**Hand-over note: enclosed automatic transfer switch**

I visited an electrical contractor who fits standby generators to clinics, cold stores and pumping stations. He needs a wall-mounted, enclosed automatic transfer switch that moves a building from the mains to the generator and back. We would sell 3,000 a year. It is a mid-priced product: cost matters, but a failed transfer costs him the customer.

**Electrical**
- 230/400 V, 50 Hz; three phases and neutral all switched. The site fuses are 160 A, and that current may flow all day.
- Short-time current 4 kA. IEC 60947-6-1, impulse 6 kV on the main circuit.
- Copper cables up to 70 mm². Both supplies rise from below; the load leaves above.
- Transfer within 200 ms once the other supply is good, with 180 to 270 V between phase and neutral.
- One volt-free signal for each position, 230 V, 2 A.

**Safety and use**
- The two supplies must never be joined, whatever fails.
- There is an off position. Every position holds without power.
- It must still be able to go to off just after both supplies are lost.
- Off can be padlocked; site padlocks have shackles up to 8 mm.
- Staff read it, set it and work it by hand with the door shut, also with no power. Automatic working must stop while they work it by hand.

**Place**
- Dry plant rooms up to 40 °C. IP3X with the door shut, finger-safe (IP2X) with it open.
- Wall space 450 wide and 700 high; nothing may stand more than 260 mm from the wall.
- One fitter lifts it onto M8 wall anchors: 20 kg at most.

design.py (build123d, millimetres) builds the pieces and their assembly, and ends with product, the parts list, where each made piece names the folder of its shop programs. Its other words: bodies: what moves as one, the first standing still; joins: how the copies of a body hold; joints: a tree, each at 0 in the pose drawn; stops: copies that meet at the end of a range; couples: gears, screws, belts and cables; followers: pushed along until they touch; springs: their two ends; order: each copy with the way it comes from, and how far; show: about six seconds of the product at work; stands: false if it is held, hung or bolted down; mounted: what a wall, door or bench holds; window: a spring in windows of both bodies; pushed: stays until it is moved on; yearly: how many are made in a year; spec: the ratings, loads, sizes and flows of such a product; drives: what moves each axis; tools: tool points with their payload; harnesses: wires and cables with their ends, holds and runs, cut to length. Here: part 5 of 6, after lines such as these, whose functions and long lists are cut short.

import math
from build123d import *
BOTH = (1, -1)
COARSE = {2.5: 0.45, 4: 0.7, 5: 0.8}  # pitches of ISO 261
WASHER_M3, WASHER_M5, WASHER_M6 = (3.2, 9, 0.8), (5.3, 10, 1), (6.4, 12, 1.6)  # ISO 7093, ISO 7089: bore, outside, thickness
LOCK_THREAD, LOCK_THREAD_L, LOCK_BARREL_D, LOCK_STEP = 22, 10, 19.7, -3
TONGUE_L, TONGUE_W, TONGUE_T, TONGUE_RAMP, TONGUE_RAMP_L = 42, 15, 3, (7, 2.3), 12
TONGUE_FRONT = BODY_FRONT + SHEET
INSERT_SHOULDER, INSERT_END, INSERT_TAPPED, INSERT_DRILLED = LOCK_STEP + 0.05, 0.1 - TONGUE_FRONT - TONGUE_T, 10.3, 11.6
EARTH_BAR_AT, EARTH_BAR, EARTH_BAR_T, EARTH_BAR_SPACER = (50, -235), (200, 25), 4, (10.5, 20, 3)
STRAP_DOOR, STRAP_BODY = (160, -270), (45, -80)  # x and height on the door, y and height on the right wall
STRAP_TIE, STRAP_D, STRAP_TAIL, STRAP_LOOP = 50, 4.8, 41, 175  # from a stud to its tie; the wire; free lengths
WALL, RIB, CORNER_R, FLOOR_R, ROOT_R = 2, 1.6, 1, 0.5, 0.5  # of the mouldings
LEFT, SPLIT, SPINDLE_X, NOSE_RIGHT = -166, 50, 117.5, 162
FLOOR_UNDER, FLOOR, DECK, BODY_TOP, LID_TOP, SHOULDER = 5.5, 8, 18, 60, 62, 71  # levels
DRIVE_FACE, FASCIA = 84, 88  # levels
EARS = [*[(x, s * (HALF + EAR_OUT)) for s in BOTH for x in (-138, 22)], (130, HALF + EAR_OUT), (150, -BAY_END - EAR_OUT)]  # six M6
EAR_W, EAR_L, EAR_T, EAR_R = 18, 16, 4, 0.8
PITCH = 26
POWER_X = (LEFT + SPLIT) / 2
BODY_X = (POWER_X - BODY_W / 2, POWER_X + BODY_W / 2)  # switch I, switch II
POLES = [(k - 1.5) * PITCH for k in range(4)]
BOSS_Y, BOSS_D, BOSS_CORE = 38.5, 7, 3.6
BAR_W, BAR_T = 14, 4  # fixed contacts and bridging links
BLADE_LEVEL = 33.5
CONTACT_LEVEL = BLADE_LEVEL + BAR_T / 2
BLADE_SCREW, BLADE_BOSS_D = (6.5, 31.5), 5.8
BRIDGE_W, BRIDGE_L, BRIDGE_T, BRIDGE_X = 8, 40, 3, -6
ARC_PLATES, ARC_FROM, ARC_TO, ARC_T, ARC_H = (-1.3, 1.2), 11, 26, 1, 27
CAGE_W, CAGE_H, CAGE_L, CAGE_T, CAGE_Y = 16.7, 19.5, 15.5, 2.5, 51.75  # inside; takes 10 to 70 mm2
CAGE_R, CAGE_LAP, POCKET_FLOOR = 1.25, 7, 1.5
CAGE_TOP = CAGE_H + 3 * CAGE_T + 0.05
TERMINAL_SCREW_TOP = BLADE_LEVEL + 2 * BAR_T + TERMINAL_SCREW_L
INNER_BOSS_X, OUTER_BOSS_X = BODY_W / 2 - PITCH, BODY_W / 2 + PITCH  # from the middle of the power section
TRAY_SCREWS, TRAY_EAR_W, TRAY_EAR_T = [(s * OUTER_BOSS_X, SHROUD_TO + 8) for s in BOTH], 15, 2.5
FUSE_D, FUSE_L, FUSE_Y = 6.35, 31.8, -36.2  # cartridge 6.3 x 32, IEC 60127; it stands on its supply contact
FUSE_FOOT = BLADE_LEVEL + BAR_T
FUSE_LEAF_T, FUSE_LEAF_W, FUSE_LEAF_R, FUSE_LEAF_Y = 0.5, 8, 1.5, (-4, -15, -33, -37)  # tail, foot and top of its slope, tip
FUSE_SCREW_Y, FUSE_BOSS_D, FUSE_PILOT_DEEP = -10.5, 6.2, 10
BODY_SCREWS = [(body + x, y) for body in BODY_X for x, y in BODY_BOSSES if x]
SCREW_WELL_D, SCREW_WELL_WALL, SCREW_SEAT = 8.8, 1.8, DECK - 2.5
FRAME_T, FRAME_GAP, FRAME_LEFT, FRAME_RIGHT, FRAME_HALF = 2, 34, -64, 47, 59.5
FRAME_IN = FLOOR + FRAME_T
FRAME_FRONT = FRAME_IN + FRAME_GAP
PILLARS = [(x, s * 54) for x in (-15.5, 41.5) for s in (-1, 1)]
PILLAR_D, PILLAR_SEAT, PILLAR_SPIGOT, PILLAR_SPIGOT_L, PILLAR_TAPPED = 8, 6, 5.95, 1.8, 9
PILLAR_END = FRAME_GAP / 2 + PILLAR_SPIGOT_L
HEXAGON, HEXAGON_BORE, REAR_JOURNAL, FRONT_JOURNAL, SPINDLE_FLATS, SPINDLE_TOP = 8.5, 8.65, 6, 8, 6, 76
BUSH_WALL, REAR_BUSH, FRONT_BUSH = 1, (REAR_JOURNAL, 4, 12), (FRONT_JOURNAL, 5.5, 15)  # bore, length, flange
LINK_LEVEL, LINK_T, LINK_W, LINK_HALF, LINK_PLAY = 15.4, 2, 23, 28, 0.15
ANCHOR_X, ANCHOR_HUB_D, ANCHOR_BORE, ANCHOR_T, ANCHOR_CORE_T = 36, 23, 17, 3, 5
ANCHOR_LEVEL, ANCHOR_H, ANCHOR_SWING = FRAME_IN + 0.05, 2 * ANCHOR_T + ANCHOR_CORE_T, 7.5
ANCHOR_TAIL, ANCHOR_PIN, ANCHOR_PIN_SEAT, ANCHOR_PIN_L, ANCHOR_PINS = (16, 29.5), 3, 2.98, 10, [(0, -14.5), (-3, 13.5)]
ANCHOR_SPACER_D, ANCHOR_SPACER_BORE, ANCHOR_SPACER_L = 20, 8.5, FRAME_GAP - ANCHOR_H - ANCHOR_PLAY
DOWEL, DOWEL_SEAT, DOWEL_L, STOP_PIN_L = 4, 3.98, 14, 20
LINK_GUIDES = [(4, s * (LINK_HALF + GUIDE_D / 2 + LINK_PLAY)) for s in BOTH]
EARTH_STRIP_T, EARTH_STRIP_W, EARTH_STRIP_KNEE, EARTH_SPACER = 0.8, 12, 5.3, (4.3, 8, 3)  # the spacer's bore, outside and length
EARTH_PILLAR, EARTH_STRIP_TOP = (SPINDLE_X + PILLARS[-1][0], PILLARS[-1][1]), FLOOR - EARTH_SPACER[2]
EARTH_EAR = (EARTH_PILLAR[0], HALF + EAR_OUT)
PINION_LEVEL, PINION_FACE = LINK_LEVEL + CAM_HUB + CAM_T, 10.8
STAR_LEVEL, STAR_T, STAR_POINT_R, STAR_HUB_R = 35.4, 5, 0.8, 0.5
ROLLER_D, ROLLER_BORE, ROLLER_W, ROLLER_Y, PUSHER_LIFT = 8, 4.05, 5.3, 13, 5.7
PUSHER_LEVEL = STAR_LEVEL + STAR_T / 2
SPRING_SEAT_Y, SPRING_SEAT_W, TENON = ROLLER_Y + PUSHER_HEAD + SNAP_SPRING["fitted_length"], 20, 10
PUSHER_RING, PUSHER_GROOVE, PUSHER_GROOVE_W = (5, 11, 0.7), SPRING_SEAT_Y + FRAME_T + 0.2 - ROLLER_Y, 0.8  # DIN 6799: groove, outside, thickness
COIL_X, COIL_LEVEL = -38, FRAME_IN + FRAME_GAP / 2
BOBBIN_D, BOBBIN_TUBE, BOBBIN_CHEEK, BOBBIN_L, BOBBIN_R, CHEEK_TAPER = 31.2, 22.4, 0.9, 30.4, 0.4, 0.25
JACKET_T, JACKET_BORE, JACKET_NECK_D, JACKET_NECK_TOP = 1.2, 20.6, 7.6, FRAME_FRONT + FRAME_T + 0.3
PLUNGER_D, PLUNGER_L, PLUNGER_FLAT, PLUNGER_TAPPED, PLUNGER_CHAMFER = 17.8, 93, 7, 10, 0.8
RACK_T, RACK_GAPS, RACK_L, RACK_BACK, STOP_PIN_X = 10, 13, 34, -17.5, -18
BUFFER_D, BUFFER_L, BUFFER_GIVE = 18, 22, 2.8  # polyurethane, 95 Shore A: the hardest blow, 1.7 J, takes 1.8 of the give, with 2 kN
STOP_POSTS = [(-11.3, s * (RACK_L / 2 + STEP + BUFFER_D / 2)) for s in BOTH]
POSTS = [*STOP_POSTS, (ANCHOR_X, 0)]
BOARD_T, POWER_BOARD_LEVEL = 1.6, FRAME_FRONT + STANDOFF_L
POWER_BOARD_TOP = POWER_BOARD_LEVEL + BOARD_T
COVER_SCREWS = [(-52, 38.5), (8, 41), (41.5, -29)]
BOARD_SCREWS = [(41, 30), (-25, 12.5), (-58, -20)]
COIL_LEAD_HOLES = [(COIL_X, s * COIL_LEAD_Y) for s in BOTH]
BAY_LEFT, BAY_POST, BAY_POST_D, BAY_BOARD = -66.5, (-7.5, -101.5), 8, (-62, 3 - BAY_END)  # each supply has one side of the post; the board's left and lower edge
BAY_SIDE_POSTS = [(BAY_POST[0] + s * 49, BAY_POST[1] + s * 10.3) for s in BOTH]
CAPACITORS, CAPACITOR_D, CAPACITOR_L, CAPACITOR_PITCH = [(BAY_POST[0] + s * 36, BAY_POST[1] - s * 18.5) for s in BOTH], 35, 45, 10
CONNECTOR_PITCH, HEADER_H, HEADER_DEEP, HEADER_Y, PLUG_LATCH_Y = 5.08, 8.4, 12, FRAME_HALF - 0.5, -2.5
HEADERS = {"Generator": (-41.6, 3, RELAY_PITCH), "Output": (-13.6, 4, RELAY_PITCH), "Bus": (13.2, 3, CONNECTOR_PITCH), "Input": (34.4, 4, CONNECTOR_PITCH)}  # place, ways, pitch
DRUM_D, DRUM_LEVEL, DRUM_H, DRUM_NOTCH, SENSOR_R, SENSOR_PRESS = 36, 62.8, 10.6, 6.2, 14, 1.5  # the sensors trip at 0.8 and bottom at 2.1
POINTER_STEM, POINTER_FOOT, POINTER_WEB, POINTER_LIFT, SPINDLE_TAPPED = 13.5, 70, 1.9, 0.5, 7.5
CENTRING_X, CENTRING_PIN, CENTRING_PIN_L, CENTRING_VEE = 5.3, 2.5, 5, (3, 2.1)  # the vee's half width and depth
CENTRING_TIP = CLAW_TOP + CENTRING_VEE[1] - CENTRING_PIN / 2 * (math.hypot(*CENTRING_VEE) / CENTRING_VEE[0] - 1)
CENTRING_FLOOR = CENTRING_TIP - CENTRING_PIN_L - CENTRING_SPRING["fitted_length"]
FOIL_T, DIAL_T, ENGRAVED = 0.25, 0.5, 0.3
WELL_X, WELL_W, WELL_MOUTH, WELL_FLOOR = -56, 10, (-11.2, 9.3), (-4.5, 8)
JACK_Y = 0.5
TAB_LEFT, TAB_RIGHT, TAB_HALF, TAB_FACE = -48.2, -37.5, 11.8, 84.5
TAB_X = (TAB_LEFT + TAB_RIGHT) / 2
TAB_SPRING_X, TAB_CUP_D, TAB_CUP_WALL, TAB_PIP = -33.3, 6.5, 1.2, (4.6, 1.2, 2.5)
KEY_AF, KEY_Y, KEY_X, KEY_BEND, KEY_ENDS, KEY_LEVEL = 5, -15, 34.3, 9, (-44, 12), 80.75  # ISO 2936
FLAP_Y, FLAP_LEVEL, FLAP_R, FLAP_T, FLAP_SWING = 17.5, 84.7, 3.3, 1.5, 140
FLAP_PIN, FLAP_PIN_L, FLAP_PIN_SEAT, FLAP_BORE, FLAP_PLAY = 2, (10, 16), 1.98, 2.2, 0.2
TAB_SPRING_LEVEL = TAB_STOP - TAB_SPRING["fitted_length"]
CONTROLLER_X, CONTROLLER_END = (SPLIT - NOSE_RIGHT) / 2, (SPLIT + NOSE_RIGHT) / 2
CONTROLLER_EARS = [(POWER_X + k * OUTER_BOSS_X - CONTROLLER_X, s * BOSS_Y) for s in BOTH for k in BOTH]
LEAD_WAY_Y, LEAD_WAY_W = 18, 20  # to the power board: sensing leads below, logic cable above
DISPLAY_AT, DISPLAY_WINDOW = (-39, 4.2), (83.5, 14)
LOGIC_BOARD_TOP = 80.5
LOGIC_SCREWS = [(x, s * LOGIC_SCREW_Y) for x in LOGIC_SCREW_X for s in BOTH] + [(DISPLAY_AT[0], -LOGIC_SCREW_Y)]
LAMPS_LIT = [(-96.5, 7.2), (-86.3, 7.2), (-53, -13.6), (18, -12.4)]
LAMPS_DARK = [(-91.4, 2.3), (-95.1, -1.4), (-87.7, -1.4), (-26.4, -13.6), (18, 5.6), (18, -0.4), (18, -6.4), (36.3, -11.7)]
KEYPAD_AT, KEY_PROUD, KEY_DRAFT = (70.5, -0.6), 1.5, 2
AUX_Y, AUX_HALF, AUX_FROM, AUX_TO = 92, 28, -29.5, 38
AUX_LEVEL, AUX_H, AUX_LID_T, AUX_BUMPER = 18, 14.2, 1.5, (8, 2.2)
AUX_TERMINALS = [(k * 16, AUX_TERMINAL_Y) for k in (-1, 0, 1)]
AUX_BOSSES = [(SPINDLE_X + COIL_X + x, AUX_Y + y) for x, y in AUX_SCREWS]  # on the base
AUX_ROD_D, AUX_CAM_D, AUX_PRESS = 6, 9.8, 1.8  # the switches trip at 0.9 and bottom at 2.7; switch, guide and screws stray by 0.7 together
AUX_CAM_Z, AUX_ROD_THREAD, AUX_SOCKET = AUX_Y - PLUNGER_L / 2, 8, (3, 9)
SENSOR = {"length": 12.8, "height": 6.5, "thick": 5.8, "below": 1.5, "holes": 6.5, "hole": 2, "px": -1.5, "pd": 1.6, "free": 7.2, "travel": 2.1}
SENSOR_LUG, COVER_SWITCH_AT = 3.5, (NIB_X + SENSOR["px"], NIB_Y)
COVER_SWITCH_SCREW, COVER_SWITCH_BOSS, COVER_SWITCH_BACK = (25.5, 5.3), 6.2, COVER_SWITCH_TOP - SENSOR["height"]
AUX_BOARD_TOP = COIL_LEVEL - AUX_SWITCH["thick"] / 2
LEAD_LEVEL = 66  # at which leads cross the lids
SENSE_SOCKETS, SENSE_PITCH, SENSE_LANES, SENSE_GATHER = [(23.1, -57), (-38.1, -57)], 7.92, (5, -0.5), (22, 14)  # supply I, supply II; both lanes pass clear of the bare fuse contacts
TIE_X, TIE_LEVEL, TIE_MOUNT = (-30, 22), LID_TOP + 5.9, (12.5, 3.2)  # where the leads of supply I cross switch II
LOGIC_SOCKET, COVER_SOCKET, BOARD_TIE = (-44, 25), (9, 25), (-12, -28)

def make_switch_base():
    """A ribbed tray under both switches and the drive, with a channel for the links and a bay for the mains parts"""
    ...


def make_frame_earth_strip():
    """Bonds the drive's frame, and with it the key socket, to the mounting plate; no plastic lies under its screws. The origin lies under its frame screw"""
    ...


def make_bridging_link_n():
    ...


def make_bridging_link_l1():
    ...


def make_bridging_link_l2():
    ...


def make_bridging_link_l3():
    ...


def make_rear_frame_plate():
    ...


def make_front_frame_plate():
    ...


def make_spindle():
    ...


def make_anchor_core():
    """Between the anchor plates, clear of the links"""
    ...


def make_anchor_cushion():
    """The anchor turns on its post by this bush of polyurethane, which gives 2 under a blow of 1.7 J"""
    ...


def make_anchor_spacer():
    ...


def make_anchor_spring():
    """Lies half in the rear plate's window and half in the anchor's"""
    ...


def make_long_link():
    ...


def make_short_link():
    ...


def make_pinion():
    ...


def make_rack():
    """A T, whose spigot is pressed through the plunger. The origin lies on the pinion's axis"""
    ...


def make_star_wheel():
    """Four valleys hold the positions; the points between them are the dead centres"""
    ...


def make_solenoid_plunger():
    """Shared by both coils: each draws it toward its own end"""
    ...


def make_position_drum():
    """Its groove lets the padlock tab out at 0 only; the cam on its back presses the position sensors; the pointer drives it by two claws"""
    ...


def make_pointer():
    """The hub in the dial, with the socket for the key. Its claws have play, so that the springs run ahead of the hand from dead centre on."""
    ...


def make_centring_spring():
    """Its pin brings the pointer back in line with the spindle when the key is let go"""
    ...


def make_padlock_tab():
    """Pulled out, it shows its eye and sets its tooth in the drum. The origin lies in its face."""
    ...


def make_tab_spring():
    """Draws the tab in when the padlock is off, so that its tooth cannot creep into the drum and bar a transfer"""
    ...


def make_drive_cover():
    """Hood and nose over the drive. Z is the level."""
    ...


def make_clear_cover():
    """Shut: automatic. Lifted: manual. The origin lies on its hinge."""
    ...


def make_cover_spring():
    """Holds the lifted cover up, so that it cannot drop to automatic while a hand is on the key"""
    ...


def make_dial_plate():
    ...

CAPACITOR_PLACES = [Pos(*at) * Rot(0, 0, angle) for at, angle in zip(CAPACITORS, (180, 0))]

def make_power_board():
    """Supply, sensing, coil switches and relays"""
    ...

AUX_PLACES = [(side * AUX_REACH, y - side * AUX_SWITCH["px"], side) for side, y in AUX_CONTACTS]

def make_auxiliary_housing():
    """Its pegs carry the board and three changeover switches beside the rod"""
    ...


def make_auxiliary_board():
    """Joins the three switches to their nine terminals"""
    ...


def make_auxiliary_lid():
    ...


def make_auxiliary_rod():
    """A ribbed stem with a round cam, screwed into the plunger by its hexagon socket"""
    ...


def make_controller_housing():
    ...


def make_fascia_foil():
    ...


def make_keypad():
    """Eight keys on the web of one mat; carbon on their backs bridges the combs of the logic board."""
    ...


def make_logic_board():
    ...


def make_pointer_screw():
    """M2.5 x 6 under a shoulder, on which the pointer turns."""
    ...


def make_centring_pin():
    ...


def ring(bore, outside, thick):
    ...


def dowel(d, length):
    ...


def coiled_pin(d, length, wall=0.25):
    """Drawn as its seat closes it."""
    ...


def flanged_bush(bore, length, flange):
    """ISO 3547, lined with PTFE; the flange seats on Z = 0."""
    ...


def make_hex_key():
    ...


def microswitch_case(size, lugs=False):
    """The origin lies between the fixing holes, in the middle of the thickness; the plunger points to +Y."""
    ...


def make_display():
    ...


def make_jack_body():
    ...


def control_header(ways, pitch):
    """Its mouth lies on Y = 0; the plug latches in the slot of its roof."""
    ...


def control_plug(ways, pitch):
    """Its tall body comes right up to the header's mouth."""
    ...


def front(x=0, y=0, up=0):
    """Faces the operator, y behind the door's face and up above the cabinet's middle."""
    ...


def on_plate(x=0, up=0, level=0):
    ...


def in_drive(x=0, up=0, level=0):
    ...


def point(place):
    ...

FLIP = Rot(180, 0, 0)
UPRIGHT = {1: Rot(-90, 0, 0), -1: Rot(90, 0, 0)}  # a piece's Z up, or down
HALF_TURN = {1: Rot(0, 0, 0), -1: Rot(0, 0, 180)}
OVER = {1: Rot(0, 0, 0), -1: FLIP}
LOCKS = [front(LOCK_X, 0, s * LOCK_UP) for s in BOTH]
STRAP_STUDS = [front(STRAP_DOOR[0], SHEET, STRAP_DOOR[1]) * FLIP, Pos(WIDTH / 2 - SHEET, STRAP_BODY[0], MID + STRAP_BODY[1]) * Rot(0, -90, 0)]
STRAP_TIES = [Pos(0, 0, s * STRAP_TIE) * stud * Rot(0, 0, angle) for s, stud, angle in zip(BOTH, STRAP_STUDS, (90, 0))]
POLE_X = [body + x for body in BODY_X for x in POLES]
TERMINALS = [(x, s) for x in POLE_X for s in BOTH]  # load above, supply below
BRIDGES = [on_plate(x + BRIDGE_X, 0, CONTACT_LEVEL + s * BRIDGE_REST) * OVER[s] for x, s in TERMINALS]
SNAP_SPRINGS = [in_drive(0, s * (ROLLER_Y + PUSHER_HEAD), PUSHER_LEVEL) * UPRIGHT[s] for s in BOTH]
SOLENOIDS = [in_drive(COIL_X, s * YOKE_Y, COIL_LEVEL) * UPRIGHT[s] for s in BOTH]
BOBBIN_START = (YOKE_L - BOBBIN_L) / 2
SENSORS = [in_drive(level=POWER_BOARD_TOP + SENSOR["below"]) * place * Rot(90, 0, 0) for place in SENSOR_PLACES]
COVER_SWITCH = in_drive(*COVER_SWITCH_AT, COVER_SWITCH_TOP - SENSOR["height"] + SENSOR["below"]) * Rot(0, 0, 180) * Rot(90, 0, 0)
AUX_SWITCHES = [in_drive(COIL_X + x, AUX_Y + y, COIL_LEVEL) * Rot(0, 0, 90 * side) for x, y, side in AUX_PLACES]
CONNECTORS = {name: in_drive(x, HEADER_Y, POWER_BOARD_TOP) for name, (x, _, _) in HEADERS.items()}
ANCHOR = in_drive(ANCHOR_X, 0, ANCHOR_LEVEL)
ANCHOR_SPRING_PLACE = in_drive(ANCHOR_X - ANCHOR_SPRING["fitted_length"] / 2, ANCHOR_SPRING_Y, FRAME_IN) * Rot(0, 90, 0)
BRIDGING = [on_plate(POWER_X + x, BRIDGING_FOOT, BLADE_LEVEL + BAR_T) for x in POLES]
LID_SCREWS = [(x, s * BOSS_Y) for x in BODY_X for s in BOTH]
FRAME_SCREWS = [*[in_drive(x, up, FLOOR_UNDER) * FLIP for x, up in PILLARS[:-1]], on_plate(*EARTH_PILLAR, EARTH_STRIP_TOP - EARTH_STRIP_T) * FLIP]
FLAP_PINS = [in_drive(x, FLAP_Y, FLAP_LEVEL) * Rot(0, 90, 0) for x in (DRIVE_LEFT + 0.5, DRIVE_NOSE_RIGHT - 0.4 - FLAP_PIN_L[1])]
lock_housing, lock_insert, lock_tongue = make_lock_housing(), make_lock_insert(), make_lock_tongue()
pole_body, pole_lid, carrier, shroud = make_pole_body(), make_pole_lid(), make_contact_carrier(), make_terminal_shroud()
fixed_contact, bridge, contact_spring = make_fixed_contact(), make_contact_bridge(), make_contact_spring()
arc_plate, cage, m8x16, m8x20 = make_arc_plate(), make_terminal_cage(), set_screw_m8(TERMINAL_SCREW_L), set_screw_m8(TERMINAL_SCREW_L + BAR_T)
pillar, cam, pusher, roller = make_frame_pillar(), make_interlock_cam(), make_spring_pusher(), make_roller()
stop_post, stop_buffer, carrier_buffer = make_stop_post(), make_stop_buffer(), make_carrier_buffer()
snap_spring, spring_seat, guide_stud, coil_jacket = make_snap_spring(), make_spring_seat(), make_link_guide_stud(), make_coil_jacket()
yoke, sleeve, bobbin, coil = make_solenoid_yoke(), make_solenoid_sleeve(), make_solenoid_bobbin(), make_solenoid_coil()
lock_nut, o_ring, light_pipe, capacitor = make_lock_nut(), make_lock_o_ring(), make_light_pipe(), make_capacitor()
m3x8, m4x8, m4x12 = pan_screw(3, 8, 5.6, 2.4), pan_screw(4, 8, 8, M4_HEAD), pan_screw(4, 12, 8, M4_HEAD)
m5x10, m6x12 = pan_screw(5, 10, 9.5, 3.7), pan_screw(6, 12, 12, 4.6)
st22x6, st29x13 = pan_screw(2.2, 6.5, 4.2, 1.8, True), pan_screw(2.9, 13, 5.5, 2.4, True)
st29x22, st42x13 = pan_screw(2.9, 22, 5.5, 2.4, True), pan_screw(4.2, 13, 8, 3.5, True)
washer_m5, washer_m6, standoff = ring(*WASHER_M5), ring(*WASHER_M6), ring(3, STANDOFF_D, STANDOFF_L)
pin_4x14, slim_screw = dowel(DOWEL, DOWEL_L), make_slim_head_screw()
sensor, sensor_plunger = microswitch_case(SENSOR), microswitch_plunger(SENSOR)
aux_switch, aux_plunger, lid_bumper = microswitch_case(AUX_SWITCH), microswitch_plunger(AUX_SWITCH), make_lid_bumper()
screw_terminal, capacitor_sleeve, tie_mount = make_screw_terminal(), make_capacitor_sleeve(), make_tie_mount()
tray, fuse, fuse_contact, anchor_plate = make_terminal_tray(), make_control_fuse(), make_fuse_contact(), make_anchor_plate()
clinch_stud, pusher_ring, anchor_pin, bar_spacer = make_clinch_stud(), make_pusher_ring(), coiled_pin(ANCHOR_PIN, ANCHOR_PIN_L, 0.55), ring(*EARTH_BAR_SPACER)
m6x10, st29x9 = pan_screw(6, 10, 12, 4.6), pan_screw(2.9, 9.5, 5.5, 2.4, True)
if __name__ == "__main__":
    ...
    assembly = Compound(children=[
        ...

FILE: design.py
        *[lock * Pos(0, 0, -TONGUE_FRONT - TONGUE_T) * lock_tongue for lock in LOCKS],  # Lock tongue
        *[lock * Pos(0, 0, -TONGUE_FRONT - TONGUE_T) * FLIP * washer_m5 for lock in LOCKS],  # Lock washer
        *[lock * Pos(0, 0, -TONGUE_FRONT - TONGUE_T - WASHER_M5[2]) * FLIP * m5x10 for lock in LOCKS],  # Lock screw

        on_plate() * make_switch_base(),  # Switch base-1
        *[on_plate(x, up, EAR_T) * washer_m6 for x, up in EARS],  # Base washer
        *[on_plate(x, up, EAR_T + WASHER_M6[2]) * m6x12 for x, up in EARS],  # Base screw
        *[on_plate(x, 0, DECK) * pole_body for x in BODY_X],  # Pole body
        *[on_plate(x, up, SCREW_SEAT) * FLIP * st42x13 for x, up in BODY_SCREWS],  # Pole body screw
        *[on_plate(x, 0, BODY_TOP) * pole_lid for x in BODY_X],  # Pole lid
        *[on_plate(x, up, LID_TOP) * st29x13 for x, up in LID_SCREWS],  # Lid screw
        *[place * tie_mount for place in (*[on_plate(x, SENSE_LANES[0], LID_TOP) for x in TIE_X], in_drive(*BOARD_TIE, POWER_BOARD_TOP))],  # Tie mount
        *[on_plate(x, FUSE_Y, FUSE_FOOT) * fuse for x in POLE_X],  # Control fuse
        *[on_plate(x, 0, LID_TOP) * fuse_contact for x in POLE_X],  # Fuse contact
        *[on_plate(x, FUSE_SCREW_Y, LID_TOP + FUSE_LEAF_T) * st29x9 for x in POLE_X],  # Fuse contact screw
        *[on_plate(x + BRIDGE_X, 0, CONTACT_LEVEL) * carrier for x in BODY_X],  # Contact carrier
        *[on_plate(x, 0, FLOOR) * carrier_buffer for x in BODY_X],  # Carrier buffer
        *[place * bridge for place in BRIDGES],  # Contact bridge
        *[place * Pos(0, 0, BRIDGE_T) * contact_spring for place in BRIDGES],  # Contact spring
        *[on_plate(x, 0, CONTACT_LEVEL) * OVER[s] * fixed_contact for x, s in TERMINALS],  # Fixed contact
        *[on_plate(x + BLADE_SCREW[0], s * BLADE_SCREW[1], BLADE_LEVEL + BAR_T) * st29x13 for x, s in TERMINALS],  # Fixed contact screw
        *[on_plate(x + dx, s * ARC_FROM, DECK + WALL) * HALF_TURN[s] * Plane.YZ.location * arc_plate for x, s in TERMINALS for dx in ARC_PLATES],  # Arc plate
        *[on_plate(x, s * CAGE_Y, BLADE_LEVEL - CAGE_T if s > 0 else DECK + POCKET_FLOOR) * cage for x, s in TERMINALS],  # Terminal cage
        *[on_plate(x, CAGE_Y, TERMINAL_SCREW_TOP) * m8x16 for x in POLE_X],  # Terminal screw
        *[on_plate(x, -CAGE_Y, TERMINAL_SCREW_TOP) * m8x20 for x in POLE_X],  # Supply terminal screw
        BRIDGING[0] * make_bridging_link_n(),  # Bridging link N-1
        BRIDGING[1] * make_bridging_link_l1(),  # Bridging link L1-1
        BRIDGING[2] * make_bridging_link_l2(),  # Bridging link L2-1
        BRIDGING[3] * make_bridging_link_l3(),  # Bridging link L3-1
        *[on_plate(POWER_X, 0, LID_TOP) * HALF_TURN[s] * shroud for s in BOTH],  # Terminal shroud
        *[on_plate(POWER_X + k * INNER_BOSS_X, s * BOSS_Y, LID_TOP + WALL) * st29x13 for s in BOTH for k in BOTH],  # Shroud screw
        *[on_plate(POWER_X) * HALF_TURN[s] * tray for s in BOTH],  # Terminal tray
        *[on_plate(POWER_X + x, s * y, TRAY_EAR_T) * m6x10 for s in BOTH for x, y in TRAY_SCREWS],  # Tray screw

        in_drive(level=FLOOR) * make_rear_frame_plate(),  # Rear frame plate-1
        in_drive(level=FRAME_FRONT) * make_front_frame_plate(),  # Front frame plate-1
        *[in_drive(x, up, COIL_LEVEL) * pillar for x, up in PILLARS],  # Frame pillar
        *[in_drive(x, up, COIL_LEVEL) * stop_post for x, up in POSTS],  # Stop post
        *[in_drive(x, up, FRAME_IN + BUFFER_L / 2) * stop_buffer for x, up in STOP_POSTS],  # Stop buffer
        *[ANCHOR * Pos(0, 0, z) * anchor_plate for z in (0, ANCHOR_H - ANCHOR_T)],  # Anchor plate
        ANCHOR * Pos(0, 0, ANCHOR_T) * make_anchor_core(),  # Anchor core-1
        *[ANCHOR * Pos(*at, (ANCHOR_H - ANCHOR_PIN_L) / 2) * anchor_pin for at in ANCHOR_PINS],  # Anchor pin
        ANCHOR * make_anchor_cushion(),  # Anchor cushion-1
        in_drive(ANCHOR_X, 0, FRAME_FRONT - ANCHOR_SPACER_L) * make_anchor_spacer(),  # Anchor spacer-1
        ANCHOR_SPRING_PLACE * make_anchor_spring(),  # Anchor spring-1
        on_plate(*EARTH_PILLAR) * HALF_TURN[-1] * make_frame_earth_strip(),  # Frame earth strip-1
        on_plate(*EARTH_PILLAR, EARTH_STRIP_TOP) * ring(*EARTH_SPACER),  # Frame earth spacer-1
        on_plate(*EARTH_EAR, EARTH_STRIP_T) * washer_m6,  # Frame earth washer-1
        on_plate(*EARTH_EAR, EARTH_STRIP_T + WASHER_M6[2]) * m6x10,  # Frame earth screw-1
        *[place * m4x8 for place in FRAME_SCREWS],  # Frame screw
        *[in_drive(x, up, FRAME_FRONT + FRAME_T) * slim_screw for x, up in PILLARS],  # Front frame screw
        *[in_drive(x, up, FRAME_IN) * guide_stud for x, up in LINK_GUIDES],  # Link guide stud
        in_drive(level=FRAME_IN) * flanged_bush(*REAR_BUSH),  # Rear spindle bush-1
        in_drive(level=FRAME_FRONT) * FLIP * flanged_bush(*FRONT_BUSH),  # Front spindle bush-1
        in_drive(level=FLOOR) * make_spindle(),  # Spindle-1
        *[in_drive(level=LINK_LEVEL) * OVER[-s] * cam for s in BOTH],  # Interlock cam
        in_drive(level=LINK_LEVEL - LINK_T - 0.05) * make_long_link(),  # Long link-1
        in_drive(level=LINK_LEVEL + 0.05) * make_short_link(),  # Short link-1
        in_drive(level=PINION_LEVEL) * make_pinion(),  # Pinion-1
        in_drive(level=STAR_LEVEL) * make_star_wheel(),  # Star wheel-1
        *[in_drive(0, s * ROLLER_Y, PUSHER_LEVEL) * UPRIGHT[s] * pusher for s in BOTH],  # Spring pusher
        *[in_drive(0, s * ROLLER_Y, PUSHER_LEVEL) * roller for s in BOTH],  # Roller
        *[in_drive(0, s * ROLLER_Y, FRAME_FRONT + FRAME_T - DOWEL_L) * pin_4x14 for s in BOTH],  # Roller pin
        *[place * snap_spring for place in SNAP_SPRINGS],  # Snap spring
        *[in_drive(0, s * (ROLLER_Y + PUSHER_GROOVE + 0.05), PUSHER_LEVEL) * UPRIGHT[s] * pusher_ring for s in BOTH],  # Pusher ring
        *[in_drive(0, s * SPRING_SEAT_Y, COIL_LEVEL) * HALF_TURN[s] * UPRIGHT[1] * spring_seat for s in BOTH],  # Spring seat
        *[place * yoke for place in SOLENOIDS],  # Solenoid yoke
        *[place * sleeve for place in SOLENOIDS],  # Solenoid sleeve
        *[place * Pos(0, 0, BOBBIN_START) * HALF_TURN[s] * bobbin for s, place in zip(BOTH, SOLENOIDS)],  # Solenoid bobbin
        *[place * Pos(0, 0, BOBBIN_START + BOBBIN_CHEEK) * coil for place in SOLENOIDS],  # Solenoid coil
        *[place * Pos(0, 0, BOBBIN_START) * HALF_TURN[s] * coil_jacket for s, place in zip(BOTH, SOLENOIDS)],  # Coil jacket
        in_drive(COIL_X, 0, COIL_LEVEL) * UPRIGHT[1] * make_solenoid_plunger(),  # Solenoid plunger-1
        in_drive(level=COIL_LEVEL) * make_rack(),  # Rack-1
        in_drive(STOP_PIN_X, 0, FRAME_FRONT + FRAME_T - STOP_PIN_L) * dowel(DOWEL, STOP_PIN_L),  # Stop pin-1

        *[in_drive(x, up, FRAME_FRONT) * standoff for x, up in COVER_SCREWS + BOARD_SCREWS],  # Board standoff
        in_drive(level=POWER_BOARD_LEVEL) * make_power_board(),  # Power board-1
        *[in_drive(x, up, POWER_BOARD_TOP) * m3x8 for x, up in BOARD_SCREWS],  # Power board screw
        *[in_drive(x, up, POWER_BOARD_TOP) * st29x9 for x, up in BAY_SIDE_POSTS],  # Bay board screw
        *[in_drive(x, up, WALL) * capacitor_sleeve for x, up in CAPACITORS],  # Capacitor sleeve
        *[in_drive(level=POWER_BOARD_LEVEL) * place * FLIP * capacitor for place in CAPACITOR_PLACES],  # Storage capacitor
        *[place * sensor for place in SENSORS],  # Position sensor
        *[place * Pos(0, -SENSOR_PRESS * (k == 1)) * sensor_plunger for k, place in enumerate(SENSORS)],  # Position sensor plunger
        CONNECTORS["Generator"] * control_header(*HEADERS["Generator"][1:]),  # Generator header-1
        CONNECTORS["Generator"] * control_plug(*HEADERS["Generator"][1:]),  # Generator plug-1
        CONNECTORS["Output"] * control_header(*HEADERS["Output"][1:]),  # Output header-1
        CONNECTORS["Output"] * control_plug(*HEADERS["Output"][1:]),  # Output plug-1
        CONNECTORS["Bus"] * control_header(*HEADERS["Bus"][1:]),  # Bus header-1
        CONNECTORS["Bus"] * control_plug(*HEADERS["Bus"][1:]),  # Bus plug-1
        CONNECTORS["Input"] * control_header(*HEADERS["Input"][1:]),  # Input header-1
        CONNECTORS["Input"] * control_plug(*HEADERS["Input"][1:]),  # Input plug-1
        in_drive(WELL_X, JACK_Y, POWER_BOARD_TOP) * make_jack_body(),  # Service jack-1
        in_drive(WELL_X, JACK_Y, SHOULDER - 0.2) * ring(2.6, 5.8, 1),  # Service jack bush-1
        in_drive(level=DRUM_LEVEL) * make_position_drum(),  # Position drum-1
        in_drive(TAB_X, 0, TAB_FACE) * make_padlock_tab(),  # Padlock tab-1
        in_drive(TAB_SPRING_X, 0, TAB_SPRING_LEVEL) * make_tab_spring(),  # Tab spring-1
        in_drive() * make_drive_cover(),  # Drive cover-1
        *[in_drive(x, up, POWER_BOARD_TOP + WALL) * m3x8 for x, up in COVER_SCREWS],  # Drive cover screw
        in_drive(*BAY_POST, POWER_BOARD_TOP + WALL) * st29x13,  # Bay screw-1
        COVER_SWITCH * microswitch_case(SENSOR, lugs=True),  # Cover switch-1
        COVER_SWITCH * Pos(0, -SENSOR_PRESS) * sensor_plunger,  # Cover switch plunger-1
        in_drive(*COVER_SWITCH_SCREW, COVER_SWITCH_BACK) * FLIP * ring(*WASHER_M3),  # Cover switch washer-1

        in_drive(*COVER_SWITCH_SCREW, COVER_SWITCH_BACK - WASHER_M3[2]) * FLIP * st29x9,  # Cover switch screw-1
        in_drive(level=DRIVE_FACE - DIAL_T) * make_dial_plate(),  # Dial plate-1
        in_drive(level=DRIVE_FACE + POINTER_LIFT) * make_pointer(),  # Pointer-1
        in_drive(level=SPINDLE_TOP) * make_pointer_screw(),  # Pointer screw-1
        in_drive(CENTRING_X, 0, CENTRING_FLOOR) * make_centring_spring(),  # Centring spring-1
        in_drive(CENTRING_X, 0, CENTRING_TIP - CENTRING_PIN_L) * make_centring_pin(),  # Centring pin-1
        in_drive(level=KEY_LEVEL) * make_hex_key(),  # Hex key-1
        in_drive(0, FLAP_Y, FLAP_LEVEL) * make_clear_cover(),  # Clear cover-1
        in_drive(0, FLAP_Y, FLAP_LEVEL) * make_cover_spring(),  # Cover spring-1
        FLAP_PINS[0] * coiled_pin(FLAP_PIN, FLAP_PIN_L[0]),  # Cover pin-1
        FLAP_PINS[1] * coiled_pin(FLAP_PIN, FLAP_PIN_L[1]),  # Long cover pin-1

        in_drive(COIL_X, AUX_Y, AUX_LEVEL) * make_auxiliary_housing(),  # Auxiliary housing-1
        in_drive(COIL_X, AUX_Y, AUX_LEVEL + AUX_H) * make_auxiliary_lid(),  # Auxiliary lid-1
        *[in_drive(COIL_X + x - side * WALL, AUX_Y + y, AUX_LEVEL + AUX_H) * lid_bumper for x, y, side in AUX_PLACES],  # Lid bumper
        in_drive(COIL_X, PLUNGER_L / 2, COIL_LEVEL) * UPRIGHT[1] * make_auxiliary_rod(),  # Auxiliary rod-1
        in_drive(COIL_X, AUX_Y, AUX_BOARD_TOP - BOARD_T) * make_auxiliary_board(),  # Auxiliary board-1
        *[in_drive(COIL_X + x, AUX_Y + y, AUX_BOARD_TOP) * screw_terminal for x, y in AUX_TERMINALS],  # Auxiliary terminal
        *[place * aux_switch for place in AUX_SWITCHES],  # Auxiliary switch
        *[place * Pos(0, -AUX_PRESS * (k == 1)) * aux_plunger for k, place in enumerate(AUX_SWITCHES)],  # Auxiliary switch plunger
        *[on_plate(x, up, AUX_LEVEL + AUX_H + AUX_LID_T) * st29x22 for x, up in AUX_BOSSES],  # Auxiliary screw

        on_plate(CONTROLLER_X, 0, LID_TOP) * make_controller_housing(),  # Controller housing-1
        on_plate(CONTROLLER_X, 0, FASCIA - FOIL_T) * make_fascia_foil(),  # Fascia foil-1
        on_plate(CONTROLLER_X + KEYPAD_AT[0], KEYPAD_AT[1], LOGIC_BOARD_TOP) * make_keypad(),  # Keypad-1
        on_plate(CONTROLLER_X, 0, LOGIC_BOARD_TOP - BOARD_T) * make_logic_board(),  # Logic board-1
        on_plate(CONTROLLER_X + DISPLAY_AT[0], DISPLAY_AT[1], LOGIC_BOARD_TOP) * make_display(),  # Display-1
        *[on_plate(CONTROLLER_X + x, up, FASCIA) * light_pipe for x, up in LAMPS_LIT],  # Green light pipe
        *[on_plate(CONTROLLER_X + x, up, FASCIA) * light_pipe for x, up in LAMPS_DARK],  # Smoked light pipe
        *[on_plate(CONTROLLER_X + x, up, LOGIC_BOARD_TOP - BOARD_T) * FLIP * st22x6 for x, up in LOGIC_SCREWS],  # Logic board screw
        *[on_plate(CONTROLLER_X + x, up, LID_TOP + WALL) * st29x13 for x, up in CONTROLLER_EARS],  # Controller screw
    ])


# ---------------------------------------------------------------- product

def made(name, material, finish, **more):
    return {name: {"folder": name.lower().replace(" ", "_"), "material": material, "finish": finish, **more}}


def unit(name, material, finish, grams, **more):
    return {"bought": name, "material": material, "finish": finish, "grams": grams, **more}


def thread(male, d, pitch, start, end):
    """Along Z if start and end are heights."""
    ends = [v if isinstance(v, list) else [0, 0, v] for v in (start, end)]
    return {"male": male, "d": d, "pitch": pitch, "from": ends[0], "to": ends[1]}


def copies(name, last, first=1):
    return [f"{name}-{k}" for k in range(first, last + 1)]


def put(names, way=None, travel=0, **more):
    step = {"put": [names] if isinstance(names, str) else names, **more}
    return {**step, "from": way, "travel": travel} if way else step


def group(name, *steps):
    return {"group": name, "steps": list(steps)}


def joint(name, kind, on, place, axis, span, **more):
    return {"name": name, "type": kind, "on": on, "moves": name, "at": point(place), "axis": axis, "range": span, **more}


AHEAD, BEHIND, ABOVE, BELOW, TO_LEFT, TO_RIGHT = [0, -1, 0], [0, 1, 0], [0, 0, 1], [0, 0, -1], [-1, 0, 0], [1, 0, 0]
POWDER, LIGHT, DARK = "#d3d7d6 paint", "#c9cbc6 plastic", "#3a4345 plastic"  # the powder is RAL 7035
POSITIONS, SUPPLIES, SIDES = ("I", "0", "II"), ("I", "II"), ("upper", "lower")
SENSE_LENGTHS = [((54, 28, 28, 28), (26, 21, 53, 104, 46)), ((42, 16, 16, 24), (39, 43))]  # cut lengths: the poles' branches, the trunk's stretches
SENSE_BENDS = [[(42, 1, 69), (45, -7, 68), (52, -12, 66)], [(38, -1, 67), (43, -9, 65)]]  # round the last fuse contact
COIL_WAYS = [([(-32, 0), (-5, -42)], [(2, -62, 47), (16, -64, 35), (29, -66, 25)], (32, 53, 85)),
             ([(-22, -54)], [(-21, -66, 43), (-17, -84, 30), (-22, -110, 24), (-44, -129, 22)], (32, 122))]  # tapes, the loop to the plug, cut lengths
PHASES = {"N": "blue", "L1": "brown", "L2": "black", "L3": "grey"}
LOGIC_CORES = {"+3V3": "red", "GND": "black", "TX": "yellow", "RX": "green", "RESET": "white", "COVER": "blue"}
STUD_M8 = unit("weld stud M8 x 16, ISO 13918 PT, steel 4.8, copper plated", "mild steel S235", "copper plated steel", 5.3, threads=[thread(True, 8, 1.25, 2, 16)])
NUT_M8 = unit("serrated flange nut M8, class 8, zinc plated, DIN 6923", "steel, class 8", "zinc steel", 7.86, threads=[thread(False, 8, 1.25, 0, 8)])
ADHESIVE_MOUNT = unit("self-adhesive cable tie mount 12.5 x 12.5 x 3.2, for ties 2.5 wide", "pa66", "white plastic", 0.23)
SMALL_SWITCH = "miniature snap switch with long-stroke pin plunger, travel 2.1, changeover, 12.8 x 6.5 x 5.8, 0.1 A 30 V"
LARGE_SWITCH = "snap switch with long-stroke pin plunger, travel 2.7, changeover, 19.8 x 10.2 x 6.4, 5 A 250 V, angled pins for boards"
JACK = "jack socket 2.5 mm, upright, for boards"
LOCKED_THREADS = [("Pointer screw-1", "Spindle-1"), ("Auxiliary rod-1", "Solenoid plunger-1"),
                  *[(f"Lock screw-{k}", f"Lock insert-{k}") for k in (1, 2)],
                  *zip(copies("Frame screw", 4) + copies("Front frame screw", 4), 2 * copies("Frame pillar", 4))]
BUSH_STRIP = "mild steel strip with sintered bronze and PTFE lining"


def lock_steps(k):
    return group(f"lock {k}", group(f"insert {k}", put(f"Lock insert-{k}"), put(f"Lock O-ring-{k}", BEHIND, 25)),
                 put(f"Lock housing-{k}"), put(f"@insert {k}", AHEAD, 35))


def solenoid_steps(k, outward):
    coil = group(f"coil {k}", put(f"Solenoid bobbin-{k}"), put(f"Solenoid coil-{k}", in_place="wound"), put(f"Coil jacket-{k}", outward, 40))  # the jacket is moulded on
    return group(f"solenoid {k}", coil, put(f"Solenoid yoke-{k}"), put(f"@coil {k}", TO_RIGHT, 40), put(f"Solenoid sleeve-{k}", outward, 45))


def pusher_steps(k, outward):
    return group(f"pusher {k}", put(f"Spring pusher-{k}"), put(f"Roller-{k}", TO_RIGHT, 15), put(f"Roller pin-{k}", AHEAD, 16),
                 put(f"Snap spring-{k}", outward, 35), put(f"Spring seat-{k}", outward, 10), put(f"Pusher ring-{k}", TO_LEFT, 15))


def pole_steps(k):
    first, last = 8 * k - 7, 8 * k
    eight = range(first, last + 1)
    screws = [f"{name}-{n}" for n in range(1, len(POLE_X) + 1) for name in ("Terminal screw", "Supply terminal screw")]
    return [
        group(f"carrier {k}", put(f"Contact carrier-{k}"), *[put(copies(f"Contact {part}", last, first), ABOVE, 30) for part in ("bridge", "spring")]),
        *[group(f"terminal {n}", put(f"Terminal cage-{n}"), put(f"Fixed contact-{n}", BELOW if n % 2 else ABOVE, 20), put(screws[n - 1], AHEAD, 20)) for n in eight],
        group(f"poles {k}", put(f"Pole body-{k}"), put(f"@carrier {k}", AHEAD, 50), *[put(f"@terminal {n}", AHEAD, 45) for n in eight],
              put(copies("Fixed contact screw", last, first), AHEAD, 45), put(copies("Arc plate", 16 * k, 16 * k - 15), AHEAD, 45), put(f"Pole lid-{k}", AHEAD, 30), put(copies("Lid screw", 2 * k, 2 * k - 1), AHEAD, 15),
              *[put(copies(part, 4 * k, 4 * k - 3), AHEAD, 35) for part in ("Control fuse", "Fuse contact", "Fuse contact screw")]),
    ]


def wire_end(on, by, place, out, **more):
    return {"on": on, "by": by, "at": point(place), "out": out, **more}


def board_end(board, ref, **more):
    return {"board": f"{board} board-1", "ref": ref, **more}


def earth_strap():
    door, body = (stud * Pos(0, 0, 1) for stud in STRAP_STUDS)
    ties = [place * Pos(0, 0, TIE_MOUNT[1] + STRAP_D / 2) for place in STRAP_TIES]
    bight = front(STRAP_DOOR[0] - 35, STRAP_BODY[0], (STRAP_DOOR[1] + STRAP_BODY[1]) / 2)
    return {"name": "Door earth strap", "after": "Hinge pin-1",
            "ends": {"door": wire_end("Earth strap stud-1", "ring M6", door, ABOVE, row=BEHIND), "body": wire_end("Earth strap stud-2", "ring M6", body, BELOW, row=TO_LEFT)},
            "holds": {f"tie {k}": {"tie": f"Earth strap mount-{k}", "at": point(place), "along": ABOVE} for k, place in enumerate(ties, 1)},
            "runs": [["door", STRAP_TAIL, "tie 1", STRAP_LOOP, point(bight), "tie 2", STRAP_TAIL, "body"]],
            "wires": [["PE", "door.1", "body.1", "6 mm2 green-yellow flex"]]}


def coil_leads(k):
    """Sleeved, taped to the front plate under the power board, and plugged in on their own supply's side of the bay."""
    at, (tapes, loop, lengths) = SUPPLIES[k], COIL_WAYS[k]
    holds = {f"tape {n}": {"by": "tape", "on": "Front frame plate-1", "at": point(in_drive(x, up, FRAME_FRONT + FRAME_T + 1.6)), "along": BELOW} for n, (x, up) in enumerate(tapes, 1)}
    way = [stop for stretch in zip(lengths, holds) for stop in stretch]
    return {"name": f"Coil leads {at}", "after": "Tie mount-1",
            "ends": {"coil": wire_end(f"Coil jacket-{k + 1}", "lead", in_drive(*COIL_LEAD_HOLES[k], JACKET_NECK_TOP), [0.48, -0.6, -0.64], row=[0.8, 0, 0.6], pitch=1.3),
                     "board": board_end("Power", f"J{k + 3}", by="JST VH 3", keyed="each reaches its own socket only")},
            "holds": holds,
            "runs": [{"via": ["coil", *way, lengths[-1], *[point(in_drive(*place)) for place in loop], "board"], "cover": "sleeve"}],
            "wires": [[f"COIL_{at}", "coil.1", "board.1", "AWG22 red PTFE", 0.6], [f"N_{at}", "coil.2", "board.3", "AWG22 blue PTFE", 0.6]]}


def sensing_leads(k):
    """Each begins behind its own fuse; they are gathered over the lid and sleeved against the low voltage."""
    at, lane = SUPPLIES[k], SENSE_LANES[k]
    taps = {phase: (BODY_X[k] + POLES[n], 4 * k + n + 1) for n, phase in enumerate(PHASES)}
    gather = {phase: on_plate(taps[phase][0] + SENSE_GATHER[k], lane, LEAD_LEVEL) for phase in ("L1", "L2", "L3")}
    if k:
        gather["L3"] = on_plate(SPLIT, -LEAD_WAY_Y, LEAD_LEVEL)
    mounts = [*[on_plate(x, lane, TIE_LEVEL) for x in TIE_X], in_drive(*BOARD_TIE, POWER_BOARD_TOP + TIE_LEVEL - LID_TOP)]
    ties = {f"tie {n}": {"tie": f"Tie mount-{n}", "at": point(place), "along": TO_RIGHT} for n, place in enumerate(mounts, 1) if k == 0}
    branches, stretches = SENSE_LENGTHS[k]
    bend = [point(on_plate(x, up, level)) for x, up, level in SENSE_BENDS[k]]
    stops = [[*bend, "at L3"], ["board"]] if k else [["at L3"], ["tie 1"], ["tie 2"], [*bend, "tie 3"], ["board"]]
    last, *trunk = ([length, *way] for length, way in zip(stretches, stops))
    return {"name": f"Sensing leads {at}", "after": "Tie mount-3",
            "ends": {**{phase: wire_end(f"Fuse contact-{n}", "solder", on_plate(x, FUSE_LEAF_Y[0] - 1.5, LID_TOP + 1), TO_RIGHT) for phase, (x, n) in taps.items()},
                     "board": board_end("Power", f"J{k + 1}", by="JST VH 7", keyed="the leads of supply II reach their own socket only")},
            "holds": {**{f"at {phase}": {"at": point(place), "along": TO_RIGHT} for phase, place in gather.items()}, **ties},
            "runs": [*[[phase, length, "at L1" if phase == "N" else f"at {phase}"] for phase, length in zip(taps, branches)],
                     ["at L1", PITCH, "at L2"], ["at L2", *last], {"via": ["at L3", *sum(trunk, [])], "cover": "sleeve"}],
            "wires": [[f"{phase}_{at}", f"{phase}.1", f"board.{2 * n + 1}", f"AWG20 {colour} PTFE", 0.6] for n, (phase, colour) in enumerate(PHASES.items())]}


def logic_cable():
    """Sleeved against the sensing leads, and long enough to be plugged in before the controller goes on."""
    loop = [point(on_plate(x, up, LEAD_LEVEL + rise)) for x, up, rise in ((-8, 22, 0), (12, 11, 7), (34, 24, 0), (SPLIT, LEAD_WAY_Y, 0))]
    return {"name": "Logic cable", "after": "Position drum-1",
            "ends": {"logic": board_end("Logic", "J1"), "power": board_end("Power", "J9")},
            "runs": [{"via": ["logic", 115, *loop, "power"], "cover": "grey sleeve"}],
            "wires": [[net, f"logic.{n}", f"power.{n}", f"AWG26 {colour}", 0.09] for n, (net, colour) in enumerate(LOGIC_CORES.items(), 1)]}


def cover_switch_leads():
    """Sleeved against the relays, and long enough to be plugged in before the hood goes on."""
    lugs = COVER_SWITCH * Pos(-CONNECTOR_PITCH / 2, -SENSOR["below"] - SENSOR_LUG)
    loop = [point(in_drive(x, up, LID_TOP)) for x, up in ((36, 15), (40, 30), (30, 39))]
    return {"name": "Cover switch leads", "after": "Position drum-1",
            "ends": {"switch": wire_end("Cover switch-1", "solder", lugs, BEHIND, row=TO_RIGHT, pitch=CONNECTOR_PITCH, after="Cover switch-1"),
                     "board": board_end("Power", "J10")},
            "runs": [{"via": ["switch", 75, *loop, "board"], "cover": "grey sleeve"}],
            "wires": [["COVER", "switch.1", "board.1", "AWG26 white", 0.01], ["GND", "switch.2", "board.2", "AWG26 black", 0.01]]}


product = {
    "name": "Enclosed automatic transfer switch, four poles",
    "yearly": 3000,
    "pieces": {
        **made("Body half", "steel DC01", POWDER),
        **made("Back panel", "steel DC01", POWDER),
        **made("Wall lug", "mild steel S235", "zinc steel"),
        **made("Gland plate", "steel DC01", POWDER),
        **made("Gland gasket", "foam", "black rubber"),
        **made("Mounting plate", "galvanised steel DX51D", "zinc steel"),
        **made("Earth bar", "copper ETP", "tin"),
        **made("Door", "steel DC01", POWDER),
        **made("Door gasket", "foam", "dark grey rubber"),
        **made("Slot edging", "rubber EPDM", "black rubber"),
        **made("Body leaf", "structural steel S355", POWDER),
        **made("Door leaf", "structural steel S355", POWDER),
        **made("Hinge pin", "cold-heading steel C10C", "zinc steel"),
        **made("Lock housing", "PA6-GF30", "black plastic", threads=[thread(True, LOCK_THREAD, 1.5, -1, -LOCK_THREAD_L)]),
        **made("Lock insert", "zinc", "nickel", threads=[thread(False, 5, 0.8, INSERT_END, INSERT_END + INSERT_TAPPED)]),
        **made("Lock tongue", "steel C45", "zinc steel"),
        **made("Switch base", "PA6-GF30 V0", DARK),
        **made("Pole body", "PA6-GF30 V0", LIGHT),
        **made("Pole lid", "PA6-GF30 V0", LIGHT),
        **made("Contact carrier", "PBT-GF30 V0", "#b3352c plastic"),
        **made("Carrier buffer", "rubber PU", "#c98a2b rubber"),
        **made("Fixed contact", "copper ETP", "silver"),
        **made("Contact bridge", "copper ETP", "silver"),
        **made("Contact spring", "spring steel", "spring steel"),
        **made("Arc plate", "steel DC01", "nickel"),
        **made("Terminal cage", "steel DC01", "zinc steel", threads=[thread(False, 8, 1.25, CAGE_TOP, CAGE_H + CAGE_T)]),
        **made("Bridging link N", "copper ETP", "#c8562a paint"),
        **made("Bridging link L1", "copper ETP", "#c8562a paint"),
        **made("Bridging link L2", "copper ETP", "#c8562a paint"),
        **made("Bridging link L3", "copper ETP", "#c8562a paint"),
        **made("Terminal shroud", "PC V0", "#7d8587 plastic"),
        **made("Terminal tray", "PC V0", "#7d8587 plastic"),
        **made("Fuse contact", "phosphor bronze", "tin", flexible=True),
        **made("Rear frame plate", "steel DC01", "zinc steel"),
        **made("Front frame plate", "steel DC01", "zinc steel"),
        **made("Frame pillar", "free-cutting steel 11SMnPb30", "zinc steel", threads=[thread(False, 4, COARSE[4], s * PILLAR_END, s * (PILLAR_END - PILLAR_TAPPED)) for s in BOTH]),
        **made("Stop post", "alloy steel 42CrMo4", "blackened steel"),
        **made("Stop buffer", "rubber PU", "#c98a2b rubber"),
        **made("Link guide stud", "cold-heading steel C10C", "zinc steel", set=True),
        **made("Frame earth strip", "brass C260", "tin"),
        **made("Spindle", "steel C45", "blackened steel", threads=[thread(False, 2.5, COARSE[2.5], SPINDLE_TOP - FLOOR, SPINDLE_TOP - FLOOR - SPINDLE_TAPPED)]),
        **made("Interlock cam", "sintered steel", "steel"),
        **made("Long link", "spring steel", "blackened steel"),
        **made("Short link", "spring steel", "blackened steel"),
        **made("Pinion", "alloy steel 42CrMo4", "blackened steel"),
        **made("Rack", "alloy steel 42CrMo4", "blackened steel"),
        **made("Anchor plate", "spring steel", "blackened steel"),
        **made("Anchor core", "mild steel S235", "blackened steel"),
        **made("Anchor cushion", "rubber PU", "#c98a2b rubber"),
        **made("Anchor spacer", "aluminium 6061-T6", "aluminium"),
        **made("Anchor spring", "spring steel", "spring steel"),
        **made("Star wheel", "alloy steel 42CrMo4", "blackened steel"),
        **made("Spring pusher", "free-cutting steel 11SMnPb30", "zinc steel"),
        **made("Roller", "bearing steel 100Cr6", "steel"),
        **made("Snap spring", "spring steel", "spring steel"),
        **made("Spring seat", "steel DC01", "zinc steel"),
        **made("Solenoid yoke", "steel DC01", "zinc steel"),
        **made("Solenoid sleeve", "brass C360", "brass"),
        **made("Solenoid bobbin", "PBT-GF30 V0", "white plastic"),
        **made("Solenoid coil", "copper winding", "copper"),
        **made("Coil jacket", "PBT-GF30 V0", "black plastic"),
        **made("Solenoid plunger", "free-cutting steel 11SMnPb30", "nickel", threads=[thread(False, 5, COARSE[5], PLUNGER_L / 2, PLUNGER_L / 2 - PLUNGER_TAPPED)]),
        **made("Position drum", "zinc", "zinc"),
        **made("Pointer", "zinc", "chrome"),
        **made("Centring spring", "spring steel", "spring steel"),
        **made("Padlock tab", "PA6-GF30", DARK),
        **made("Tab spring", "spring steel", "spring steel"),
        **made("Drive cover", "PC-ABS V0", LIGHT),
        **made("Clear cover", "PC", "clear"),
        **made("Cover spring", "stainless spring steel 301", "steel"),
        **made("Dial plate", "acrylic", DARK),
        **made("Power board", "FR4", "green plastic"),
        **made("Capacitor sleeve", "foam", "dark grey rubber"),
        **made("Auxiliary housing", "PA6-GF30 V0", LIGHT),
        **made("Auxiliary board", "FR4", "green plastic"),
        **made("Auxiliary lid", "PC V0", LIGHT),
        **made("Auxiliary rod", "PBT-GF30 V0", "white plastic", threads=[thread(True, 5, COARSE[5], 0, -AUX_ROD_THREAD)]),
        **made("Controller housing", "PC-ABS V0", "#434d4e plastic"),
        **made("Fascia foil", "PC", DARK),
        **made("Keypad", "silicone", "#b4c3cb plastic"),
        **made("Logic board", "FR4", "green plastic"),
        "Plate stud": STUD_M8,
        "Earth stud": STUD_M8,
        "Earth bar spacer": unit("round spacer, bore 10.5, outside 20, 3 long, brass, nickel plated", "brass", "nickel", 5.8),
        "Earth bar stud": unit("clinch stud M8 x 25, ribbed neck, head 12.5 x 1.8, class 8.8, zinc plated", "bolt steel 23MnB4", "zinc steel", 11, threads=[thread(True, 8, 1.25, EARTH_BAR_T, 25)]),
        "Earth nut": NUT_M8,
        "Plate nut": NUT_M8,
        "Lug nut": NUT_M8,
        "Lug bolt": {"bought": "ISO4017 M8x16"},
        "Earth strap stud": unit("weld stud M6 x 12, ISO 13918 PT, steel 4.8, copper plated", "mild steel S235", "copper plated steel", 2.3, threads=[thread(True, 6, 1, 2, 12)]),
        "Earth strap nut": unit("serrated flange nut M6, class 8, zinc plated, DIN 6923", "steel, class 8", "zinc steel", 3.8, threads=[thread(False, 6, 1, 0, 6)]),
        "Rivet nut": unit("blind rivet nut M4, flat head 9 x 1.5, sheet 0.5-3, steel", "zinc steel", "zinc steel", 1.6, threads=[thread(False, 4, 0.7, -4, -10)]),
        "Gland screw": {"bought": "ISO7045 M4x12", "finish": "zinc steel"},
        "Clinch nut": {"bought": "CLINCH M6"},
        "Door plug": unit("snap-in blanking plug for a 6 hole, domed head 8.5, split shank", "pa66", "#e8dfc6 plastic", 0.19),
        "Lock nut": unit("thin panel nut M22x1.5, hexagon 27, 3 thick, brass", "brass", "nickel", 7, threads=[thread(False, 22, 1.5, 0, 3)]),
        "Lock O-ring": {"bought": "ORING 11.5x1.5"},
        "Lock washer": {"bought": "ISO7089 M5"},
        "Lock screw": {"bought": "ISO7045 M5x10"},
        "Base washer": {"bought": "ISO7089 M6"},
        "Base screw": {"bought": "ISO7045 M6x12"},
        "Pole body screw": {"bought": "TAPPING 4.2x13"},
        "Lid screw": {"bought": "TAPPING 2.9x13"},
        "Fixed contact screw": {"bought": "TAPPING 2.9x13"},
        "Shroud screw": {"bought": "TAPPING 2.9x13"},
        "Controller screw": {"bought": "TAPPING 2.9x13"},
        "Auxiliary screw": {"bought": "TAPPING 2.9x22"},
        "Fuse contact screw": {"bought": "TAPPING 2.9x9.5"},
        "Bay screw": {"bought": "TAPPING 2.9x13"},
        "Bay board screw": {"bought": "TAPPING 2.9x9.5"},
        "Tray screw": {"bought": "ISO7045 M6x10"},
        "Control fuse": unit("ceramic cartridge fuse 6.3 x 32, T 8 A 500 V, breaks 10 kA, melts at 300 A2s", "ceramic", "white plastic", 2.9),
        "Lid bumper": {"bought": "FOOT 8x2.2"},
        "Logic board screw": {"bought": "TAPPING 2.2x6.5"},
        "Terminal screw": {"bought": "ISO4026 M8x16"},
        "Supply terminal screw": {"bought": "ISO4026 M8x20"},
        "Frame screw": {"bought": "ISO7045 M4x8"},
        "Front frame screw": unit("slim head screw M4 x 8, head 8 x 0.9, hexagon socket, steel, zinc plated", "bolt steel 23MnB4", "zinc steel", 1, threads=[thread(True, 4, COARSE[4], 0, -8)]),
        "Frame earth spacer": unit("round spacer M4 x 3, bore 4.3, outside 8, brass, nickel plated", "brass", "nickel", 0.9),
        "Frame earth washer": {"bought": "ISO7089 M6"},
        "Frame earth screw": {"bought": "ISO7045 M6x10"},
        "Cover switch washer": unit("large or penny washer ISO7093 M3, 9 x 0.8, zinc steel", "zinc steel", "zinc steel", 0.35),
        "Cover switch screw": {"bought": "TAPPING 2.9x9.5"},
        "Pointer screw": unit("shoulder screw M2.5 x 6, shoulder 3.2 x 2, hexagon socket", "bolt steel 23MnB4", "blackened steel", 0.6, threads=[thread(True, 2.5, COARSE[2.5], 0, -6)]),
        "Centring pin": unit("round-ended pin 2.5 x 5, hardened", "bearing steel 100Cr6", "steel", 0.17),
        "Anchor pin": unit("coiled spring pin ISO 8750 3 x 10", "spring steel", "steel", 0.3),
        "Pusher ring": {"bought": "DIN6799 5"},
        "Power board screw": {"bought": "ISO7045 M3x8"},
        "Drive cover screw": {"bought": "ISO7045 M3x8"},
        "Board standoff": {"bought": "STANDOFF M3x8"},
